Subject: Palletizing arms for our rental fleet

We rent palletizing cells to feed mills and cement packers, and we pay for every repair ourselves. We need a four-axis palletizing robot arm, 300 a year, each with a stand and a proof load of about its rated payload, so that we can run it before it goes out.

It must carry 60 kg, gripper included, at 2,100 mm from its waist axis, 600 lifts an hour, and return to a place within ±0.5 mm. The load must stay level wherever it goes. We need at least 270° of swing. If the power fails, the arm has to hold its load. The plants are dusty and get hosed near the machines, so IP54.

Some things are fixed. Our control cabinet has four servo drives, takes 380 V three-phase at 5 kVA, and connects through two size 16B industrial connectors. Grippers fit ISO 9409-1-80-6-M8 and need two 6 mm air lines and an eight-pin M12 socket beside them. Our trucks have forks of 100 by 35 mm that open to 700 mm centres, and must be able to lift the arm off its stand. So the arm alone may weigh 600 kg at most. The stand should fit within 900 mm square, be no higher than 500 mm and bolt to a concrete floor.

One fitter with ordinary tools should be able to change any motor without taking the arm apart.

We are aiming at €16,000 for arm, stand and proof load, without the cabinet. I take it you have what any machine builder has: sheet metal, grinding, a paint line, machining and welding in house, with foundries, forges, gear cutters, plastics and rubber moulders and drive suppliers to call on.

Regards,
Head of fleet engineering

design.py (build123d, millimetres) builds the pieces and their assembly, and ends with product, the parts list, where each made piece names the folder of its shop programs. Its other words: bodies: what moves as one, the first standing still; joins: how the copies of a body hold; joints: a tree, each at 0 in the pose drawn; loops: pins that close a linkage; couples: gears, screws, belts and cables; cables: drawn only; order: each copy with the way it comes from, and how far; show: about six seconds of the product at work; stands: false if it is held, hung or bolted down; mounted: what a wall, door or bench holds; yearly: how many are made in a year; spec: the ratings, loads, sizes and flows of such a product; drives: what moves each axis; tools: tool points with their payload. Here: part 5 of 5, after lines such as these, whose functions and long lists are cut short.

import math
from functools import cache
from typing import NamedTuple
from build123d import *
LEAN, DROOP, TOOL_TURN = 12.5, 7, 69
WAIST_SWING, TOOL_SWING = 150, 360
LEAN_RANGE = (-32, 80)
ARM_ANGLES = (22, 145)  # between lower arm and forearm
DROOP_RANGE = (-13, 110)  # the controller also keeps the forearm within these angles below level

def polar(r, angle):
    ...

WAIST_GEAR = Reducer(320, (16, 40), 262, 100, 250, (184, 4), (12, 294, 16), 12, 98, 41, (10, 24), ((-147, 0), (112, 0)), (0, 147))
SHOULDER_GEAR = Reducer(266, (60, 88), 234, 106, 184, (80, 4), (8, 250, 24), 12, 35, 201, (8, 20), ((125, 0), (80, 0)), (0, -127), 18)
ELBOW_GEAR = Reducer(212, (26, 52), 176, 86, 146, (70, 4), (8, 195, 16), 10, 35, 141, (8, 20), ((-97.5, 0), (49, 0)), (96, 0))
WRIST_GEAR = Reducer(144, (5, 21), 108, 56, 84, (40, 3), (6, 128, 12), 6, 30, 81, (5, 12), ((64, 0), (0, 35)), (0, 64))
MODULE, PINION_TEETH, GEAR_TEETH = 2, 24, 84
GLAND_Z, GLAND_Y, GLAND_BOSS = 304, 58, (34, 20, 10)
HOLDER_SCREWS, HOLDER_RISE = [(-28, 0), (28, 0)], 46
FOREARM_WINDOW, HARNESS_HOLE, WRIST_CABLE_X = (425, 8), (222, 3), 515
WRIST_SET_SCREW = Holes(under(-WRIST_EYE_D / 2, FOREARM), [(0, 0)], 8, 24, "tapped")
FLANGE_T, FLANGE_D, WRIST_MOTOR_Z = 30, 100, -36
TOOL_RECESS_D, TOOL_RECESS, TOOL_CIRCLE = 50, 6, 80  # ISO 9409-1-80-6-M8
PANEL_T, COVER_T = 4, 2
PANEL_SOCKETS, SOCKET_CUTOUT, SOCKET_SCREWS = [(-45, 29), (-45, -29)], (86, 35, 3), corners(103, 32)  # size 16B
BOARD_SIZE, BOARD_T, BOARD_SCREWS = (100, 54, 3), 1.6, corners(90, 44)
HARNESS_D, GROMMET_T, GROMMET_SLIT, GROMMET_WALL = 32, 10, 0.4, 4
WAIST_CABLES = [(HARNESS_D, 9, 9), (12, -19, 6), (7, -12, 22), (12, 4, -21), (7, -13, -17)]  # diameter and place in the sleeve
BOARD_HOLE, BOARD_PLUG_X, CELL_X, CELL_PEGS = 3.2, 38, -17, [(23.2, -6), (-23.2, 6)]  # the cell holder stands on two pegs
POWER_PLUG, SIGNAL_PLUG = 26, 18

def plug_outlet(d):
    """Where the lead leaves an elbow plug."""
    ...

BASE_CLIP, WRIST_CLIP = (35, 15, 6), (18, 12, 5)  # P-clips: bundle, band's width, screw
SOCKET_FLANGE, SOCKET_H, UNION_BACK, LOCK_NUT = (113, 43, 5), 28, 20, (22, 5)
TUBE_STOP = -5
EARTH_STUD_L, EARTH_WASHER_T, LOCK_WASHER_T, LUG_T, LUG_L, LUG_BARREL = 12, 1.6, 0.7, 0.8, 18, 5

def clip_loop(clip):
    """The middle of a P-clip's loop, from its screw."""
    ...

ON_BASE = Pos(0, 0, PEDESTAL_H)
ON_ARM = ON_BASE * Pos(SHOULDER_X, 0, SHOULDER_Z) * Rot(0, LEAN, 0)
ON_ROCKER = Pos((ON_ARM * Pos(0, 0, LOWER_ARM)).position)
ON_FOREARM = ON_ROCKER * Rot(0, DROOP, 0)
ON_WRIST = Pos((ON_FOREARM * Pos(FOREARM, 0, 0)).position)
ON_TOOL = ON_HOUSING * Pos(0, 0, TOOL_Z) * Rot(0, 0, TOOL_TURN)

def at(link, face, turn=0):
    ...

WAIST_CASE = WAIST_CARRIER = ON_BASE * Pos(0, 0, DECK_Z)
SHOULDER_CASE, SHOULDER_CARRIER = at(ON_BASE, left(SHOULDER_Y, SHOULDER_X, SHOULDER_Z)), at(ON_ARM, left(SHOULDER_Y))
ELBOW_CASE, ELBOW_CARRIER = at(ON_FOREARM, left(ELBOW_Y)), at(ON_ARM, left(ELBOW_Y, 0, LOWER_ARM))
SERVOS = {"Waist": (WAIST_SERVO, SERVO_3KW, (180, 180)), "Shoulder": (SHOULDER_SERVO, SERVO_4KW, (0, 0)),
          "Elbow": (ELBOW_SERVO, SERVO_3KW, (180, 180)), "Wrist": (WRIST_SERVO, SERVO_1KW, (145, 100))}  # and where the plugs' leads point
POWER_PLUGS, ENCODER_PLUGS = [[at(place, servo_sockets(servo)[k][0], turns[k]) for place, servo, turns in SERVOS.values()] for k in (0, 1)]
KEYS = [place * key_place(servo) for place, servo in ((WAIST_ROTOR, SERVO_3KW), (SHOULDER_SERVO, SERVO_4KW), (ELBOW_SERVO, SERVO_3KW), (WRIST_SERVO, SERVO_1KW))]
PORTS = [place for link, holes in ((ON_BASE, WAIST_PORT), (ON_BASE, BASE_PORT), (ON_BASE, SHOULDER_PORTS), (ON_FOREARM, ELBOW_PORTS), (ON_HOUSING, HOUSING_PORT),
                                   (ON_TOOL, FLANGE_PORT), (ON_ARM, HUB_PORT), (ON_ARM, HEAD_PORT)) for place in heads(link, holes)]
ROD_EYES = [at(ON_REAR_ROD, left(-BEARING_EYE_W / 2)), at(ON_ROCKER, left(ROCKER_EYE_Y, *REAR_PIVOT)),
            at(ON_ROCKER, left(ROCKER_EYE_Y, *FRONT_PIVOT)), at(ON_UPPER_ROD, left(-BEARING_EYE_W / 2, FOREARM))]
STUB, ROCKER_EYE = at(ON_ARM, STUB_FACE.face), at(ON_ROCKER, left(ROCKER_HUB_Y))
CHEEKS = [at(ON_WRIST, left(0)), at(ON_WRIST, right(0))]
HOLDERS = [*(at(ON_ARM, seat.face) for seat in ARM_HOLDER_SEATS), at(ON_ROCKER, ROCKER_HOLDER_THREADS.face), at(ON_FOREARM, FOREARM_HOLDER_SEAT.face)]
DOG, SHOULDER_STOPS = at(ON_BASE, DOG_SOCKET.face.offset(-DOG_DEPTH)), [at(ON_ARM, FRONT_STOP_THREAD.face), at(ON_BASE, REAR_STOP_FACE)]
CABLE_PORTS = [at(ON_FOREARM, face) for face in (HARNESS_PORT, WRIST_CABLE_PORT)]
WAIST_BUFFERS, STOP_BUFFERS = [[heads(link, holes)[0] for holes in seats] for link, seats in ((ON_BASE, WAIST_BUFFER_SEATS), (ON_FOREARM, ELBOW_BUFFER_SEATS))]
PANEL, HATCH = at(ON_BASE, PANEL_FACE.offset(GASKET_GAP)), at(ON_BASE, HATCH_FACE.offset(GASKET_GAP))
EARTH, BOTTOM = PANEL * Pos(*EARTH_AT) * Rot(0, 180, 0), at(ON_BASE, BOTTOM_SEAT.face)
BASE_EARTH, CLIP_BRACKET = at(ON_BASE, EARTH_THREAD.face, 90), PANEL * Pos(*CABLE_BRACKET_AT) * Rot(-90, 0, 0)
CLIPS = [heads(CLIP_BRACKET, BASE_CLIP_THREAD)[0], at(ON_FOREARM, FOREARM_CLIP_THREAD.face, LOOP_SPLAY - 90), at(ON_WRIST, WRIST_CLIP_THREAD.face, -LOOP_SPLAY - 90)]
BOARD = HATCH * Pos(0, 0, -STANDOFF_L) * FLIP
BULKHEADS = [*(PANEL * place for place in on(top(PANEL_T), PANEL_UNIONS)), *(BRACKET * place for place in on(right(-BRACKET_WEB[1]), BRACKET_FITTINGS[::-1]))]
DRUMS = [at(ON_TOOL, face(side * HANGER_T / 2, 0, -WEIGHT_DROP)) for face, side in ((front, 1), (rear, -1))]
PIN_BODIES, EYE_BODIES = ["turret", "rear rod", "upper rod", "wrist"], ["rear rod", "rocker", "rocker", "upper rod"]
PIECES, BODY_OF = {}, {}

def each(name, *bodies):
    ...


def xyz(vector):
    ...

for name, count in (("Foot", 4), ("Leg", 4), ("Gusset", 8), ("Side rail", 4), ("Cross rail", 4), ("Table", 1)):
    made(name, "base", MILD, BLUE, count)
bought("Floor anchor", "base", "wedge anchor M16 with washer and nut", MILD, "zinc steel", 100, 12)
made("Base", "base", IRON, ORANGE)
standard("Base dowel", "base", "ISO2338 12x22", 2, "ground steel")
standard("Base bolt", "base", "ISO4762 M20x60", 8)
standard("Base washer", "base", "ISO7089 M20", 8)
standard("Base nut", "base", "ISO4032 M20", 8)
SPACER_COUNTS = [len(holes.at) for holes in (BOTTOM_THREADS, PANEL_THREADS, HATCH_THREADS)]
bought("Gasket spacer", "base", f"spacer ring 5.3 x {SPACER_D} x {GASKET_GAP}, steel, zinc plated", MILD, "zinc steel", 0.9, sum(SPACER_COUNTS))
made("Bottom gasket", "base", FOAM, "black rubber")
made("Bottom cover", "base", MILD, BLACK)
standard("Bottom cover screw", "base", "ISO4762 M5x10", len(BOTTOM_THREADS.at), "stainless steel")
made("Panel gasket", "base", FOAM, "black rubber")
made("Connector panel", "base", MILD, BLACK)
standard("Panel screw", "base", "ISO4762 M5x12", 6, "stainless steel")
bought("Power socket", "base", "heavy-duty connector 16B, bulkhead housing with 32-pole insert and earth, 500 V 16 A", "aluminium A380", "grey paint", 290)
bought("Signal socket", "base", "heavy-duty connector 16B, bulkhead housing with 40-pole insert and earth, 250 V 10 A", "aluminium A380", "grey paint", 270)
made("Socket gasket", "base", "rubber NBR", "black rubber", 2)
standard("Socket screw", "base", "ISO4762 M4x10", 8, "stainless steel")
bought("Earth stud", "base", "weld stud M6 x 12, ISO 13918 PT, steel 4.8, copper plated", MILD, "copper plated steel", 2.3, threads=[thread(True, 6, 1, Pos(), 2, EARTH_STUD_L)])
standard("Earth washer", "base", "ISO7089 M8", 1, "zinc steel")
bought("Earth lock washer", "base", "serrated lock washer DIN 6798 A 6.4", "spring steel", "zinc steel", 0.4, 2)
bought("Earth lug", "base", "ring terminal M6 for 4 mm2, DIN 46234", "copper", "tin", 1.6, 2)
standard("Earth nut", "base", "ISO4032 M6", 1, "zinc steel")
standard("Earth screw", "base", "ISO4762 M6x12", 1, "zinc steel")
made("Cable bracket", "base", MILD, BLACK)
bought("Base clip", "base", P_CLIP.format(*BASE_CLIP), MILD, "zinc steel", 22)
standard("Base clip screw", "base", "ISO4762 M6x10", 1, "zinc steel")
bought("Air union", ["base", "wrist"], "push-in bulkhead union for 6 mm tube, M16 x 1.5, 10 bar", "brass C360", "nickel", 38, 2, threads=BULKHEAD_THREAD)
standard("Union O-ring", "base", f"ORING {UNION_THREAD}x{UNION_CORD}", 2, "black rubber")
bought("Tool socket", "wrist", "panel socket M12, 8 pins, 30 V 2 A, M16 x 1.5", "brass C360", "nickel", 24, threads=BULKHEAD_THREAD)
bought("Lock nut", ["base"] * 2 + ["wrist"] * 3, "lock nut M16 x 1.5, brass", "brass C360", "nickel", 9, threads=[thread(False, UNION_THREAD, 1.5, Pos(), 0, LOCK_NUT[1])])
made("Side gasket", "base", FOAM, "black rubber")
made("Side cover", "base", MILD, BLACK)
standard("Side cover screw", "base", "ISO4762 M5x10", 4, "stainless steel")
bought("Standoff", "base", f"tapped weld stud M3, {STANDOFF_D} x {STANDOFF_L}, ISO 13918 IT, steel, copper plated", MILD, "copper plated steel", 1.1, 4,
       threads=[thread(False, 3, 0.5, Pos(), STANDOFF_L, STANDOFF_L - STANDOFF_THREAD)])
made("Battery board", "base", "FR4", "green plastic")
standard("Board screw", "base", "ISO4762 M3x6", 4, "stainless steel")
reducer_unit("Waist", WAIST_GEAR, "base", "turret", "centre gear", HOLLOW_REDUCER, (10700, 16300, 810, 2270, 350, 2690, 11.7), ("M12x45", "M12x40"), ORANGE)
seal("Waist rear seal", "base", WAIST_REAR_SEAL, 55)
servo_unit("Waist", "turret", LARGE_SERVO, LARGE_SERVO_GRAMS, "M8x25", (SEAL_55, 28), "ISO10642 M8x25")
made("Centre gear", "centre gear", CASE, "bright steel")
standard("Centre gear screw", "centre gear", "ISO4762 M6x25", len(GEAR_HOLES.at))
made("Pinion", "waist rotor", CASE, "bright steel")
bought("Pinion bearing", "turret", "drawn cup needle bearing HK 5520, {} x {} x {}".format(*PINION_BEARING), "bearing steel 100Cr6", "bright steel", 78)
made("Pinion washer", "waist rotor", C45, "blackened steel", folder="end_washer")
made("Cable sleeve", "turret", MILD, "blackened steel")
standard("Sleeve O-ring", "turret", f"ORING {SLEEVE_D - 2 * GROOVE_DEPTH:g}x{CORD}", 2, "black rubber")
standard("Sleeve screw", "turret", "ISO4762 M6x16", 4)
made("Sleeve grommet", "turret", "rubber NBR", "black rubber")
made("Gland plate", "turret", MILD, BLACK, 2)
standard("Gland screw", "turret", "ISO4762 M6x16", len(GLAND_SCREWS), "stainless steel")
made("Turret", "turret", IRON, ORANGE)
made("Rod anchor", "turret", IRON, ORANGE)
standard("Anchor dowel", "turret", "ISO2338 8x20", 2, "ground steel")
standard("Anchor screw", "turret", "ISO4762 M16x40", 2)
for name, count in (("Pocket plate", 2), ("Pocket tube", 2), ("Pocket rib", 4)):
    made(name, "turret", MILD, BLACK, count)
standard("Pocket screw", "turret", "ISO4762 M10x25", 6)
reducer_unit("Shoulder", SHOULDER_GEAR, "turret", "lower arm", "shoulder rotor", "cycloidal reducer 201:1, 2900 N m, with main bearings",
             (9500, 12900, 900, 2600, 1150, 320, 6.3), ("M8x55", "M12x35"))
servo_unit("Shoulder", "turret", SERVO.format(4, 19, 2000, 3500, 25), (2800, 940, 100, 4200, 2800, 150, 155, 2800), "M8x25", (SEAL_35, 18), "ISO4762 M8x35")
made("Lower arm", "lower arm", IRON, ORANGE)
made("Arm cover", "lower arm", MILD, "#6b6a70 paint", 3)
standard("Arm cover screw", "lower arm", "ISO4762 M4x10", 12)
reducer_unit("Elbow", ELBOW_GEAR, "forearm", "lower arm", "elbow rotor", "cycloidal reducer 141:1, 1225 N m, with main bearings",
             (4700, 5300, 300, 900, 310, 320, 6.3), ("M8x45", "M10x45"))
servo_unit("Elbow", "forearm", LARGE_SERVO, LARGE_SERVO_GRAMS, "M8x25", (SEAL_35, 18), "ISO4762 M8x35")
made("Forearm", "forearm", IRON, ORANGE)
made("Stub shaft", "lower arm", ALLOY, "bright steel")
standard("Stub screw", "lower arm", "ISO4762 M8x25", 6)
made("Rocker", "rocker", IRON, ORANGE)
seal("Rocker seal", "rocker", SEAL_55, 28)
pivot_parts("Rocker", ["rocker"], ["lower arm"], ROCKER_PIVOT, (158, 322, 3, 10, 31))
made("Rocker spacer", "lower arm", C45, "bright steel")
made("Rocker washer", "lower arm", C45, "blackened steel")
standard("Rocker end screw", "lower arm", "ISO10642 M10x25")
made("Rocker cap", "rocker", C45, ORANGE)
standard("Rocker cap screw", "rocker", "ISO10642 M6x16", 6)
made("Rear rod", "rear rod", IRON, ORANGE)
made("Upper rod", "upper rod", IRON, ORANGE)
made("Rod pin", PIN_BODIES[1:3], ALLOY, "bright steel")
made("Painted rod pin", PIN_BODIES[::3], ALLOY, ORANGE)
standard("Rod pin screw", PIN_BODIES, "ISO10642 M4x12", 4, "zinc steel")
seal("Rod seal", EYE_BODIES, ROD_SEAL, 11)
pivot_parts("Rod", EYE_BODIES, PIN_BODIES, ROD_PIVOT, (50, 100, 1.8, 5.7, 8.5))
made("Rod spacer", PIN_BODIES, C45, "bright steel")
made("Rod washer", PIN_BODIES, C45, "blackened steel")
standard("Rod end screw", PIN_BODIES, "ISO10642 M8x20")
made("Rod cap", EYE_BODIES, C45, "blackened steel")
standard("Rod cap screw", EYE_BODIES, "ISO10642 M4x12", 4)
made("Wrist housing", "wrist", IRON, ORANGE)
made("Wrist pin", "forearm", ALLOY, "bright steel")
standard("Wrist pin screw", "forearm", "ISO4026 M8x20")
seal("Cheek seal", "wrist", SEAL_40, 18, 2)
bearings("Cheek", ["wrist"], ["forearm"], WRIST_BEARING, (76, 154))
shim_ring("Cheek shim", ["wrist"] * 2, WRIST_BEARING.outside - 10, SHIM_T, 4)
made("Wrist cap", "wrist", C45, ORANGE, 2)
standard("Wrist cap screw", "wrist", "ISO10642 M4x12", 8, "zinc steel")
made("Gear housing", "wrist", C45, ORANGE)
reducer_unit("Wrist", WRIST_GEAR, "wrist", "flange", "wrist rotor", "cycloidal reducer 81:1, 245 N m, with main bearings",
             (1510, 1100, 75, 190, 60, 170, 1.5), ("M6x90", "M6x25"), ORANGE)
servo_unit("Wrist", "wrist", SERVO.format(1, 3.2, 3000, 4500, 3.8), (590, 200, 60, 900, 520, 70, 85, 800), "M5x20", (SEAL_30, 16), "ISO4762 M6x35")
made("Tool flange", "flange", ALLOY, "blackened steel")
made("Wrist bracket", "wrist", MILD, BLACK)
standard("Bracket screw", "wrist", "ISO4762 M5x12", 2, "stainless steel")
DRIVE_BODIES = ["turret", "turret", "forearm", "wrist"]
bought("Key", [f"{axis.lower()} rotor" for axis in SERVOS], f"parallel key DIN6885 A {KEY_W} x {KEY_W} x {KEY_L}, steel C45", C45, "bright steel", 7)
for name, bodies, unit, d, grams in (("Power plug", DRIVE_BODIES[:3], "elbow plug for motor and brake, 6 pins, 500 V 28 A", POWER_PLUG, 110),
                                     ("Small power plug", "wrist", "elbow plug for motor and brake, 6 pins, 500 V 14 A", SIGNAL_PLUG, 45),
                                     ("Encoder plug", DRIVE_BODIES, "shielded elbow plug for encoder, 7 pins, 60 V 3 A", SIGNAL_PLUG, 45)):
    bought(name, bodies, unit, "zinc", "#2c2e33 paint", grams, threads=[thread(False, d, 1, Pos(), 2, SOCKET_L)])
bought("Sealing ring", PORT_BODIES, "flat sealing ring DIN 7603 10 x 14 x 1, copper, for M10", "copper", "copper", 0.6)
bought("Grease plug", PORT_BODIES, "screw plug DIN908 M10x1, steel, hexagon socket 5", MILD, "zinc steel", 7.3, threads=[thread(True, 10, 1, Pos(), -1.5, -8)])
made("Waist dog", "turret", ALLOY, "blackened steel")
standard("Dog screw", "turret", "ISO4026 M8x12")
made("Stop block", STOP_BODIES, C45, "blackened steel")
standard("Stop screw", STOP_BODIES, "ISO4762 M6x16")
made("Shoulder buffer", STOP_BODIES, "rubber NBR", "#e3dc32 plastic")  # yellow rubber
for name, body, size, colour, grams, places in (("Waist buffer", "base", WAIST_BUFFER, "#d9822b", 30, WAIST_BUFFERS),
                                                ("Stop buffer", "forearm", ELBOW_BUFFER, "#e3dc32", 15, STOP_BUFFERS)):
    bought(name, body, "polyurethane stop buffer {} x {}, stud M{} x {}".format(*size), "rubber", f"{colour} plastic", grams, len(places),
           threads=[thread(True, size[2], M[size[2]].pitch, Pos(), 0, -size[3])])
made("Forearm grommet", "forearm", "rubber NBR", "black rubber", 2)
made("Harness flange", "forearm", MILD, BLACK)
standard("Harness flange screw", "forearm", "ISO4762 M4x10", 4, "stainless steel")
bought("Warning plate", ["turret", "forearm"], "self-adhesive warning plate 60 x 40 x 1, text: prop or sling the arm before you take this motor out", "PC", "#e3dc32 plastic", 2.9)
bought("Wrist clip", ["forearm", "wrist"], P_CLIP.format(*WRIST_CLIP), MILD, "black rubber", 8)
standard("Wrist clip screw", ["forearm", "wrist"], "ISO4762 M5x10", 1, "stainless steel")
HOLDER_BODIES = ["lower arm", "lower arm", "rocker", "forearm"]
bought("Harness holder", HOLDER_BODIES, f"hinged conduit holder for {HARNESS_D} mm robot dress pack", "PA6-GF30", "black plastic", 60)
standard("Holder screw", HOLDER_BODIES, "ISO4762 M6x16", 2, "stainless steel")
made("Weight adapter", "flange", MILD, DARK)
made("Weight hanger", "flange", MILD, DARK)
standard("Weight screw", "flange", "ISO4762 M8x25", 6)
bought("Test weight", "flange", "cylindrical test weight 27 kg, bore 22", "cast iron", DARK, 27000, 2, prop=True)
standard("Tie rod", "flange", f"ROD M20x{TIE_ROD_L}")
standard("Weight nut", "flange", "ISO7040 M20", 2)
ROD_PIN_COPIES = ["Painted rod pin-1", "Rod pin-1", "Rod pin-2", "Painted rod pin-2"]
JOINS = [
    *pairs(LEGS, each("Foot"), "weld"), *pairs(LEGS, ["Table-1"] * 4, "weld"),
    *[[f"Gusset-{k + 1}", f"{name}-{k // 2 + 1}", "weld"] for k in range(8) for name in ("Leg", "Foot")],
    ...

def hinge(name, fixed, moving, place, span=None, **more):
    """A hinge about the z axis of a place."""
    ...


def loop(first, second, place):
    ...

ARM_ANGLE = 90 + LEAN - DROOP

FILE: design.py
# Shoulder and elbow each have their whole range where the other keeps the forearm within its droop.
JOINTS = [
    hinge("waist", "base", "turret", WAIST_CASE, (-WAIST_SWING, WAIST_SWING)),
    hinge("shoulder", "turret", "lower arm", SHOULDER_CASE, [lean - LEAN for lean in LEAN_RANGE], after={"elbow": DROOP_RANGE[0] - DROOP + LEAN - LEAN_RANGE[0]}),
    hinge("elbow", "lower arm", "forearm", ELBOW_CASE, [ARM_ANGLE - angle for angle in ARM_ANGLES[::-1]], after={"shoulder": DROOP_RANGE[0] + ARM_ANGLES[1] - 90 - LEAN}),
    # The passive pivots have no range of their own: they swing only as far as the two parallelograms take them
    hinge("rocker", "lower arm", "rocker", ROCKER_EYE), hinge("rear rod", "turret", "rear rod", ROD_EYES[0]),
    hinge("upper rod", "rocker", "upper rod", ROD_EYES[2]), hinge("wrist", "forearm", "wrist", CHEEKS[0]),
    hinge("flange", "wrist", "flange", ON_TOOL * Pos(0, 0, FLANGE_T), (-TOOL_SWING, TOOL_SWING)),
    hinge("centre gear", "turret", "centre gear", WAIST_CARRIER),
    *[hinge(f"{axis.lower()} rotor", body, f"{axis.lower()} rotor", place) for (axis, (place, *_)), body in zip(SERVOS.items(), DRIVE_BODIES)],
]
# Each servo stands on its reducer's case, but for the waist's, which rides on the carrier and drives through a spur stage.
COUPLES = [
    {"follows": "centre gear", "drive": "waist", "ratio": WAIST_GEAR.ratio - 1, "between": ["Waist input-1", "Waist reducer carrier-1"], "unit": True},
    {"follows": "waist rotor", "drive": "centre gear", "ratio": -GEAR_TEETH / PINION_TEETH, "between": ["Pinion-1", "Centre gear-1"]},
    {"follows": "shoulder rotor", "drive": "shoulder", "ratio": -SHOULDER_GEAR.ratio, "between": ["Shoulder input-1", "Shoulder reducer carrier-1"], "unit": True},
    {"follows": "elbow rotor", "drive": "elbow", "ratio": ELBOW_GEAR.ratio, "between": ["Elbow input-1", "Elbow reducer carrier-1"], "unit": True},
    {"follows": "wrist rotor", "drive": "flange", "ratio": WRIST_GEAR.ratio, "between": ["Wrist input-1", "Wrist reducer carrier-1"], "unit": True},
]
# Rated torque is the servo's times the ratio at 80% efficiency, or the reducer's if that is less; the peak is 2.5 times as much.
# It holds up to the servo's rated speed: 60 degrees a second at the shoulder, 85 at waist and elbow. From there to the top speed the power
# stays the same, so the controller, which knows the load, lifts 60 kg at full reach no faster than that.
# When shoulder and elbow lift it there together, both keep to half their rated speed, to spare the cabinet's supply.
# At full reach with 60 kg the shoulder holds 2,890 N m and the elbow 1,030; a start of 0.4 s then asks at most
# 4,750 N m of the shoulder, 1,700 of the elbow and 3,400 of the waist. The brakes hold 5,000 and 2,250 N m at shoulder and elbow.
# An axis is homed by a 6 mm pin, pushed through its link into the reducer's case; the flange by a gauge that joins its dowel hole to that of the case.
# The shoulder is homed before the elbow. Until both have their zero they jog slowly, at no more than rated torque, and the buffers end their travel.
DRIVES = [{"joint": joint, "by": [f"{axis} servo stator-1", f"{axis} servo rotor-1"], "rated": rated, "peak": peak, "speed": speed, "brake": True}
          for axis, joint, rated, peak, speed in (("Waist", "waist", 1600, 4000, 120), ("Shoulder", "shoulder", 2900, 7250, 90),
                                                  ("Elbow", "elbow", 1225, 3060, 120), ("Wrist", "flange", 200, 500, 300))]


# ---------------------------------------------------------------- order of assembly
ABOVE, BELOW, LEFT, RIGHT, FRONT, REAR = (0, 0, 1), (0, 0, -1), (0, 1, 0), (0, -1, 0), (1, 0, 0), (-1, 0, 0)


def facing(place, z=1):
    return tuple((place * Pos(0, 0, z)).position - place.position)


def put(way, travel, *names):
    """One step for each name: all copies of a piece, one copy, a group or a list of copies."""
    return [{"put": name if isinstance(name, list) else each(name) or [name], "from": xyz(way), "travel": travel} for name in names]


def group(name, first, *steps):
    return [{"group": name, "steps": [{"put": first if isinstance(first, list) else [first]}, *[step for some in steps for step in some]]}]


def unit(name):
    """All parts of the bought unit that this piece belongs to, on its axis."""
    axis = name.split()[0]
    return [copy for piece, entry in PIECES.items() if piece.startswith(axis) and entry.get("bought") == PIECES[name]["bought"] for copy in each(piece)]


def servo_group(axis, *steps):
    place, k = SERVOS[axis][0], list(SERVOS).index(axis)
    return group(f"{axis} servo", unit(f"{axis} servo frame"), put(facing(KEYS[k]), 10, f"Key-{k + 1}"), *steps)


def fit_reducer(axis):
    """The reducer slides into its seat and onto its dowel."""
    parts = [copy for copy in unit(f"{axis} reducer case") if copy != f"{axis} input-1"]
    return put(facing(SERVOS[axis][0], -1), 150, parts, f"{axis} output seal")


def fit_servo(axis):
    """Once the reducer is screwed down. Its input gear is screwed to the servo's shaft, and goes in and out with the servo."""
    inward, outward = facing(SERVOS[axis][0], -1), facing(SERVOS[axis][0])
    return [*put(outward, 260, f"{axis} input seal"), *servo_group(axis, put(inward, 60, f"{axis} input-1", f"{axis} shaft screw")),
            *put(outward, 280, f"@{axis} servo"), *put(outward, 260, f"{axis} servo screw")]


def bearing(name, k):
    return [f"{name} bearing cup-{k}", f"{name} bearing cone-{k}"]


def bearing_pair(name, k, second, travel):
    """The inner cone is pressed onto the pin and its cup slid over it; the outer cup follows the circlip, and its cone is pressed on last."""
    return put(LEFT, travel, bearing(name, k), f"{name} backing ring-{k}", f"{name} circlip-{k}", f"{name} backing ring-{second}", f"{name} spacer-{k}",
               f"{name} shim-{k}", bearing(name, second), f"{name} washer-{k}", f"{name} end screw-{k}", f"{name} cap-{k}")


def pivot(k):
    """With both eyes in line the pin goes in through the seal, and the bearings then go onto it from the other side."""
    return [*put(RIGHT, 105, ROD_PIN_COPIES[k - 1], each("Rod pin screw", PIN_BODIES[k - 1])), *bearing_pair("Rod", k, k + 4, 50),
            *put(LEFT, 50, each("Rod cap screw")[4 * k - 4:4 * k])]


def plugs(*ports):
    return [step for k in ports for step in put(facing(PORTS[k - 1]), 30, f"Sealing ring-{k}", f"Grease plug-{k}")]


def shoulder_stop(k):
    return put(facing(SHOULDER_STOPS[k - 1]), 30, f"Stop block-{k}", f"Stop screw-{k}", f"Shoulder buffer-{k}")


def bulkhead_steps(k, name):
    return put(facing(BULKHEADS[k - 1]), 30, name) + put(facing(BULKHEADS[k - 1], -1), 25, f"Lock nut-{k}")


def pocket(k, way):
    ribs = each("Pocket rib")[2 * k - 2:2 * k]
    return [*group(f"pocket {k}", f"Pocket plate-{k}", put(way, 20, f"Pocket tube-{k}"), put(BELOW, 40, ribs)), *put(way, 30, f"@pocket {k}", each("Pocket screw")[3 * k - 3:3 * k])]


def spacers(k):
    return each("Gasket spacer")[sum(SPACER_COUNTS[:k]):sum(SPACER_COUNTS[:k + 1])]


def under_the_table(name):
    """In between the rails, then up."""
    return [{"put": copies, "path": [[0, 0, -70], out]} for copies, out in ((each(name)[:4], [0, 600, 0]), (each(name)[4:], [600, 0, 0]))]


# Each link takes its dowels first, while it lies bare on the press's anvil, so that no pressing force passes through a bearing.
ORDER = [
    {"put": each("Foot")}, *put(ABOVE, 30, "Leg", "Gusset"), *put(ABOVE, 260, each("Side rail")[2:] + each("Cross rail")[2:]),
    *put(ABOVE, 70, each("Side rail")[:2] + each("Cross rail")[:2], "Table"), *put(ABOVE, 30, "Floor anchor"),
    *group("base", "Base-1", put(ABOVE, 30, "Waist dowel-1"), put(BELOW, 25, "Bottom gasket", spacers(0), "Bottom cover", "Bottom cover screw"), plugs(2),
           *[put(facing(place), 14, f"Waist buffer-{k + 1}") for k, place in enumerate(WAIST_BUFFERS)]),
    *put(ABOVE, 70, "Base dowel", "@base", "Base bolt"), *under_the_table("Base washer"), *under_the_table("Base nut"),

    *group("sleeve", "Cable sleeve-1", [{"put": each("Sleeve O-ring"), "in_place": "opened"}]),
    *group("waist reducer", unit("Waist reducer case"), put(ABOVE, 35, "Waist output seal"), put(BELOW, 15, "Waist rear seal"), put(BELOW, 175, "@sleeve"),
           put(BELOW, 25, "Sleeve screw"), put(ABOVE, 60, "Centre gear", "Centre gear screw")),
    *put(ABOVE, 120, "@waist reducer", "Waist case screw"),
    *group("turret", "Turret-1", put(ABOVE, 65, "Anchor dowel", "Pinion bearing", "Waist input seal"), put(LEFT, 60, "Shoulder dowel-1"),
           put(BELOW, 60, "Waist dowel-2", "Waist dog"), put(LEFT, 20, "Dog screw")),
    *put(ABOVE, 120, "@turret", "Waist carrier screw"), *servo_group("Waist", put(BELOW, 70, "Pinion", "Pinion washer", "Waist shaft screw")),
    *put(ABOVE, 220, "@Waist servo", "Waist servo screw"), *plugs(1), *put(ABOVE, 45, "Rod anchor", "Anchor screw"),
    *pocket(1, LEFT), *pocket(2, RIGHT),

    *fit_reducer("Shoulder"), *put(LEFT, 100, "Shoulder case screw"), *fit_servo("Shoulder"), *plugs(3, 4), *shoulder_stop(2),
    *group("lower arm", "Lower arm-1", put(RIGHT, 60, "Shoulder dowel-2", "Elbow dowel-2"), shoulder_stop(1), plugs(9, 10)),
    *put(LEFT, 80, "@lower arm"), *put(LEFT, 220, "Shoulder carrier screw"),

    *group("forearm", "Forearm-1", put(LEFT, 70, "Elbow dowel-1"), plugs(5, 6), fit_reducer("Elbow"), put(LEFT, 70, "Elbow case screw"), fit_servo("Elbow"),
           *[put(facing(place), 14, f"Stop buffer-{k + 1}") for k, place in enumerate(STOP_BUFFERS)]),
    *put(RIGHT, 60, "@forearm"), *put(LEFT, 70, "Elbow carrier screw", "Stub shaft", "Stub screw"),

    *group("wrist gear", "Gear housing-1", put(ABOVE, 20, "Wrist dowel-3"), put(BELOW, 20, "Wrist dowel-1"), plugs(7), fit_reducer("Wrist")),
    *group("tool flange", "Tool flange-1", put(ABOVE, 20, "Wrist dowel-2")),
    *group("wrist", "Wrist housing-1", put(BELOW, 100, "@wrist gear", "Wrist case screw"), fit_servo("Wrist"), put(BELOW, 100, "@tool flange", "Wrist carrier screw"), plugs(8)),
    *put(FRONT, 110, "@wrist"), *put(LEFT, 185, "Wrist pin"), *put(facing(at(ON_FOREARM, WRIST_SET_SCREW.face)), 25, "Wrist pin screw"),
    *[step for k, way in ((1, LEFT), (2, RIGHT))
      for step in put(way, 55, f"Cheek seal-{k}", bearing("Cheek", k), f"Cheek shim-{k}", f"Wrist cap-{k}", each("Wrist cap screw")[4 * k - 4:4 * k])],

    *group("rocker", "Rocker-1", put(LEFT, 70, "Rocker seal", "Rod seal-2", "Rod seal-3")), *put(LEFT, 80, "@rocker"),
    *bearing_pair("Rocker", 1, 2, 65), *put(LEFT, 65, "Rocker cap screw"),
    *group("rear rod", "Rear rod-1", put(LEFT, 60, "Rod seal-1")), *put(REAR, 250, "@rear rod"), *pivot(1), *pivot(2),
    *group("upper rod", "Upper rod-1", put(LEFT, 60, "Rod seal-4")), *put(ABOVE, 200, "@upper rod"), *pivot(3), *pivot(4),

    *[step for k, place in enumerate(CABLE_PORTS) for step in put(facing(place), 15, f"Forearm grommet-{k + 1}")],
    *put(RIGHT, 15, "Harness flange", "Harness flange screw", "Warning plate-2"), *put(RIGHT, 300, "Warning plate-1"),
    # Here the cables are pulled in from the base, one at a time: the harness, the two motor cables, the two encoder cables.
    # They come with their plugs, which are listed without them
    {"put": each("Sleeve grommet"), "path": [[0, 0, 12], [0, 170, 0]]},
    *[{"put": [copy], "path": [[0, 0, 6], [0, side * 100, 0]]} for copy, side in zip(each("Gland plate"), (1, -1))], *put(ABOVE, 25, "Gland screw"),
    *[step for k, place in enumerate(CLIPS[1:]) for step in put(facing(place), 15, f"Wrist clip-{k + 1}", f"Wrist clip screw-{k + 1}")],
    *[step for k, place in enumerate(HOLDERS) for step in put(facing(place), 25, f"Harness holder-{k + 1}", each("Holder screw")[2 * k:2 * k + 2])],
    *group("bracket", "Wrist bracket-1", bulkhead_steps(3, "Air union-3"), bulkhead_steps(4, "Air union-4"), bulkhead_steps(5, "Tool socket-1")),
    *put(RIGHT, 40, "@bracket", "Bracket screw"),
    *[step for name, places in (("Power plug", POWER_PLUGS[:3]), ("Small power plug", POWER_PLUGS[3:]), ("Encoder plug", ENCODER_PLUGS))
      for k, place in enumerate(places) for step in put(facing(place), 15, f"{name}-{k + 1}")],
    *put(RIGHT, 15, each("Arm cover")[:2], each("Arm cover screw")[:8]), *put(LEFT, 15, "Arm cover-3", each("Arm cover screw")[8:]),
    *put(REAR, 40, "Earth lug-2", "Earth lock washer-2", "Earth screw"),
    *group("panel", "Connector panel-1", put(FRONT, 5, "Earth stud", "Cable bracket"), put(REAR, 25, "Socket gasket", "Power socket", "Signal socket", "Socket screw"),
           put(FRONT, 20, "Earth washer", "Earth lug-1", "Earth lock washer-1", "Earth nut"), put(REAR, 5, "Union O-ring"),
           bulkhead_steps(1, "Air union-1"), bulkhead_steps(2, "Air union-2"), put(ABOVE, 15, "Base clip", "Base clip screw")),
    *put(REAR, 30, "Panel gasket", spacers(1)), *put(REAR, 140, "@panel", "Panel screw"),
    *group("side cover", "Side cover-1", put(LEFT, 12, "Standoff", "Battery board", "Board screw")), *put(RIGHT, 40, "Side gasket", spacers(2), "@side cover", "Side cover screw"),

    *group("hanger", "Weight adapter-1", put(BELOW, 10, "Weight hanger")), *put(BELOW, 30, "@hanger", "Weight screw"), *put(facing(DRUMS[0]), 450, "Tie rod"),
    *[step for k in (1, 2) for step in put(facing(DRUMS[k - 1]), 400, f"Test weight-{k}", f"Weight nut-{k}")],
]

# ---------------------------------------------------------------- cables
FRAMES = {"base": ON_BASE, "turret": ON_BASE, "lower arm": ON_ARM, "rocker": ON_ROCKER, "forearm": ON_FOREARM, "wrist": ON_WRIST}


def via(body, point, heading, frame=None):
    """A point of a cable's way, in the link's own frame."""
    place = (frame or FRAMES[body]) * Pos(point)
    return [body, xyz(place.position), xyz(((place * Pos(heading)).position - place.position).normalized())]


def into(body, plug, d):
    return via(body, plug_outlet(d).position, (-1, 0, 0), plug)


def held(k, way=1):
    return via(HOLDER_BODIES[k], (0, 0, HOLDER_RISE), (0, way, 0), HOLDERS[k])


def clipped(body, k, clip, way=1):
    return via(body, clip_loop(clip).origin, (0, way, 0), CLIPS[k])


def beside(middle, u, v):
    """The way of a lead in a bundle. At the start it lies u to the left of the middle and v above it."""
    way, side, last = [], Vector(LEFT), Vector(middle[0][2])
    for body, point, heading in middle:
        ahead = Vector(heading)
        side, last = side - (last + ahead) * (side.dot(ahead) / (1 + last.dot(ahead))), ahead
        way.append([body, xyz(Vector(point) + side * u + ahead.cross(side) * v), heading])
    return way


def at_socket(k, u, v, way=-1):
    return via("base", (PANEL_SOCKETS[k][0] + u, PANEL_SOCKETS[k][1] + v, PANEL_T - 14), (0, 0, way), PANEL)


def cable(d, *through, finish="black rubber"):
    return {"d": d, "finish": finish, "through": list(through)}


# From their clip the leads lie loose in a loop round the base, and rise into the sleeve: 1.2 m take the waist's twist, 125 degrees a metre
BASE_LOOP = [clipped("base", 0, BASE_CLIP),
             *(via("base", (x, y, z), (*polar(1, heading), 0)) for x, y, z, heading in
               ((-130, 70, 62, 45), (0, 130, 55, 0), (130, 0, 48, -90), (0, -135, 44, 180), (-65, -135, 42, 180), (-132, -67, 42, 90), (-65, 0, 45, 0))),
             via("base", (0, 0, 110), ABOVE)]
# From a clip on the forearm to one on the far cheek, 490 mm of the wrist's leads bow out under the upper rod. From stop to stop the bundle
# bends to no less than R85 and no lead to less than R80, ten diameters of the thickest; beyond the second clip they lie still
# Their spiral wrap is left out
HARNESS_START, HARNESS_END = 270, 410
WRIST_LOOP = [via("forearm", (HARNESS_END, 0, 8), FRONT), via("forearm", (WRIST_CABLE_X, -6, 58), (1, 0.1, 0.8)), clipped("forearm", 1, WRIST_CLIP),
              via("forearm", (724, 144, 66), (1, 0.45, -0.07)), clipped("wrist", 2, WRIST_CLIP), via("wrist", (96, 22, 65), (0.1, -1, 0.1))]


def from_socket(k, u, v):
    return [at_socket(k, 12 - 2 * u, 0.85 * v), *beside(BASE_LOOP, u, v)]


def from_union(k, u, v):
    return [*(via("base", (0, 0, depth), BELOW, BULKHEADS[k]) for depth in (TUBE_STOP, -UNION_BACK)), *beside(BASE_LOOP, u, v)]


def in_the_grommet(k, z=GLAND_Z - GROMMET_T / 2):
    return via("turret", (*WAIST_CABLES[k][1:], z), ABOVE)


def into_the_harness(d, start, u, v):
    return cable(d, *start, via("turret", (WAIST_CABLES[0][1] - v / 2, WAIST_CABLES[0][2] + u / 2, HARNESS_START), ABOVE))


def to_the_bracket(k, x, u, v):
    z = BULKHEADS[k].position.Z - ON_WRIST.position.Z
    return cable(6, *beside(WRIST_LOOP, u, v), via("wrist", (x - 18, -48, max(z + 46, 60)), (0.7, -1, 0)), via("wrist", (x, -69, z + 22), BELOW),
                 *(via("wrist", (0, 0, depth), ABOVE, BULKHEADS[k]) for depth in (-UNION_BACK, TUBE_STOP)))

CABLES = [
    cable(HARNESS_D, in_the_grommet(0, HARNESS_START), in_the_grommet(0), via("turret", (47, 96, 408), (0.4, 0.9, 0.14)), via("turret", (123, 234, 363), (0.7, 0.7, -0.13)),
          via("turret", (209, 315, 440), (0.25, 0.17, 0.95)), held(0), via("lower arm", (0, 262, 420), ABOVE), held(1), via("rocker", (30, 338, 40), (0.45, 0.05, 1)), held(2, -1),
          via("rocker", (55, 45, 274), (-0.7, -0.5, 0.5)), via("rocker", (-45, -24, 307), (-0.77, -0.6, -0.24)), via("rocker", (-91, -94, 214), (0.2, -0.34, -0.92)),
          held(3, -1), via("forearm", (HARNESS_HOLE[0], -47, HARNESS_HOLE[1]), (0.75, 0.62, -0.1)),
          via("forearm", (340, 0, 8), FRONT), via("forearm", (HARNESS_END, 0, 8), FRONT)),
    cable(12, *from_socket(0, 4.5, 10), in_the_grommet(1), via("turret", (-56, 33, 400), (-0.6, 0.15, 0.8)), via("turret", (-150, 36, 448), REAR), into("turret", POWER_PLUGS[0], POWER_PLUG)),
    cable(7, *from_socket(1, 0.5, 0), in_the_grommet(2), via("turret", (-60, 30, 430), (-0.6, 0, 0.8)), via("turret", (-150, 28, 493), REAR), into("turret", ENCODER_PLUGS[0], SIGNAL_PLUG)),
    cable(12, *from_socket(0, -8, -7.5), in_the_grommet(3), via("turret", (10, -75, 355), RIGHT), via("turret", (40, -175, 335), (0.7, -0.7, 0)), into("turret", POWER_PLUGS[1], POWER_PLUG)),
    cable(7, *from_socket(1, -6.5, 3), in_the_grommet(4), via("turret", (-6, -70, 350), RIGHT), via("turret", (35, -215, 330), (0.7, -0.7, 0)), into("turret", ENCODER_PLUGS[1], SIGNAL_PLUG)),
    *[into_the_harness(d, from_socket(k, u, v), u, v) for d, k, u, v in ((12, 0, 11, -1.5), (7, 1, 7.5, -11.5), (8, 0, -6.5, 11.5), (7, 1, 0.5, -14), (6, 1, 2, -7))],
    *[into_the_harness(6, from_union(k, u, v), u, v) for k, u, v in ((0, -12.5, 7), (1, -14.5, 0.5))],
    cable(12, via("forearm", (160, -92, 20), (0.6, -0.2, -0.75)), via("forearm", (190, -112, -51), (-0.1, -0.33, -0.94)), via("forearm", (148, -135, -85), (-1, -0.18, 0.08)), into("forearm", POWER_PLUGS[2], POWER_PLUG)),
    cable(7, via("forearm", (160, -96, 16), (0.6, -0.3, -0.75)), via("forearm", (178, -130, -52), (-0.1, -0.5, -1)), via("forearm", (135, -175, -84), (-1, -0.4, 0)), into("forearm", ENCODER_PLUGS[2], SIGNAL_PLUG)),
    cable(8, *beside(WRIST_LOOP, 1, -5), via("wrist", (128, -66, 78), (1, -0.4, 0)), into("wrist", POWER_PLUGS[3], SIGNAL_PLUG)),
    cable(7, *beside(WRIST_LOOP, -3.5, 4), via("wrist", (106, -50, 94), (0.4, -0.7, 0.7)), via("wrist", (152, -74, 124), FRONT), into("wrist", ENCODER_PLUGS[3], SIGNAL_PLUG)),
    to_the_bracket(4, 132, 6, 0), to_the_bracket(3, 127, 3, 5.5), to_the_bracket(2, 122, -5.5, -2),
    cable(5, via("base", (BOARD_PLUG_X, 0, BOARD_T + 8), ABOVE, BOARD), via("base", (-20, -160, 80), (-0.6, 0.8, 0.15)), via("base", (-200, 66, 104), (-1, 0.4, 0)), at_socket(1, -28, 0, 1)),
    cable(3, via("base", (LUG_L - 4, 0, EARTH_WASHER_T + LUG_BARREL / 2), FRONT, EARTH), via("base", (55, 14, 26), (1, 1, 0), EARTH), at_socket(0, 38, 0, 1), finish="green plastic"),
    cable(3, via("base", (LUG_L - 4, 0, LUG_BARREL / 2), FRONT, BASE_EARTH), via("base", (-342, -70, 78), LEFT), via("base", (-342, 45, 76), LEFT),
          via("base", (-320, 86, 88), (0.2, 0.2, 1)), at_socket(0, -38, 0, 1), finish="green plastic"),
]

product = {
    "name": "Four-axis palletizing robot, 60 kg, 2100 mm",
    "yearly": 300,
    "pieces": PIECES,
    "bodies": {body: [copy for copy in BODY_OF if BODY_OF[copy] == body] for body in dict.fromkeys(BODY_OF.values())},
    "joins": JOINS,
    "joints": JOINTS,
    "loops": [loop("rear rod", "rocker", ROD_EYES[1]), loop("upper rod", "wrist", ROD_EYES[3])],
    "couples": COUPLES,
    "drives": DRIVES,
    "tools": [{"on": "Tool flange-1", "at": xyz(ON_TOOL.position), "payload_kg": 60}],
    # The cabinet stands apart: three-phase 380 V, 5 kVA, with four servo drives and a two-channel stop circuit that takes
    # the torque off all drives and drops the brakes. Its rails reach the arm at the two sockets on the base:
    #   Motor power, 400 V from the drives, power socket: waist 8.5 A (peak 21), shoulder 11 A (27), elbow 8.5 A (21) on
    #     4 x 2.5 mm2 and two contacts a phase; wrist 2.5 A (7) on 4 x 0.75 mm2. Each drive has its breaker in the cabinet.
    #     Earth goes to the panel's stud, to a bare boss in the base and by the base's bolts to the pedestal, and with each
    #     cable to its motor's frame and so to the link that carries it.
    #   Brakes, 24 V 5 A supply, one relay output of each drive: 0.9 A each (wrist 0.4 A) on a pair in the motor's cable.
    #   Encoders, 5 V 0.3 A from each drive, signal socket: one shielded cable an axis, with data and backup pairs.
    #   Encoder backup, 3.6 V 0.2 mA from the cell on the battery board, through a guard resistor and a diode an axis, by its lead to the signal socket.
    #   Tool, 24 V 2 A and six signals from the controller's inputs and outputs, signal socket to tool socket; two air tubes, 7 bar.
    # Waist and shoulder have cables of their own. From the sleeve on the rest run in the harness, which branches at the elbow
    # and in the forearm; its leads and tubes are drawn only where they are outside it
    # Elastic sealant closes the conduit round them at both places
    "cables": CABLES,
    "order": ORDER,
    "show": [{"move": {"waist": -60, "shoulder": 20, "elbow": 10, "flange": -69}, "seconds": 1.4},
             {"move": {"shoulder": 38, "elbow": -2}, "seconds": 0.8},
             {"move": {"shoulder": -15, "elbow": 20}, "seconds": 1},
             {"move": {"waist": 100, "flange": 111}, "seconds": 2},
             {"move": {"shoulder": 25, "elbow": 25}, "seconds": 1},
             {"move": {"waist": 0, "shoulder": 0, "elbow": 0, "flange": 0}, "seconds": 1.3}],
    "stands": False,
    "mounted": each("Foot") + each("Floor anchor"),
    # The robot's 500 kg, with 105 kg of pedestal and the 60 kg test weight. It works behind a fence whose gate is in the stop circuit.
    "spec": {"grams": 665000, "volts": 380, "watts": 5000, "ip": 54, "mates": [["Tool flange-1", f"PCD {TOOL_CIRCLE}"]]},
}
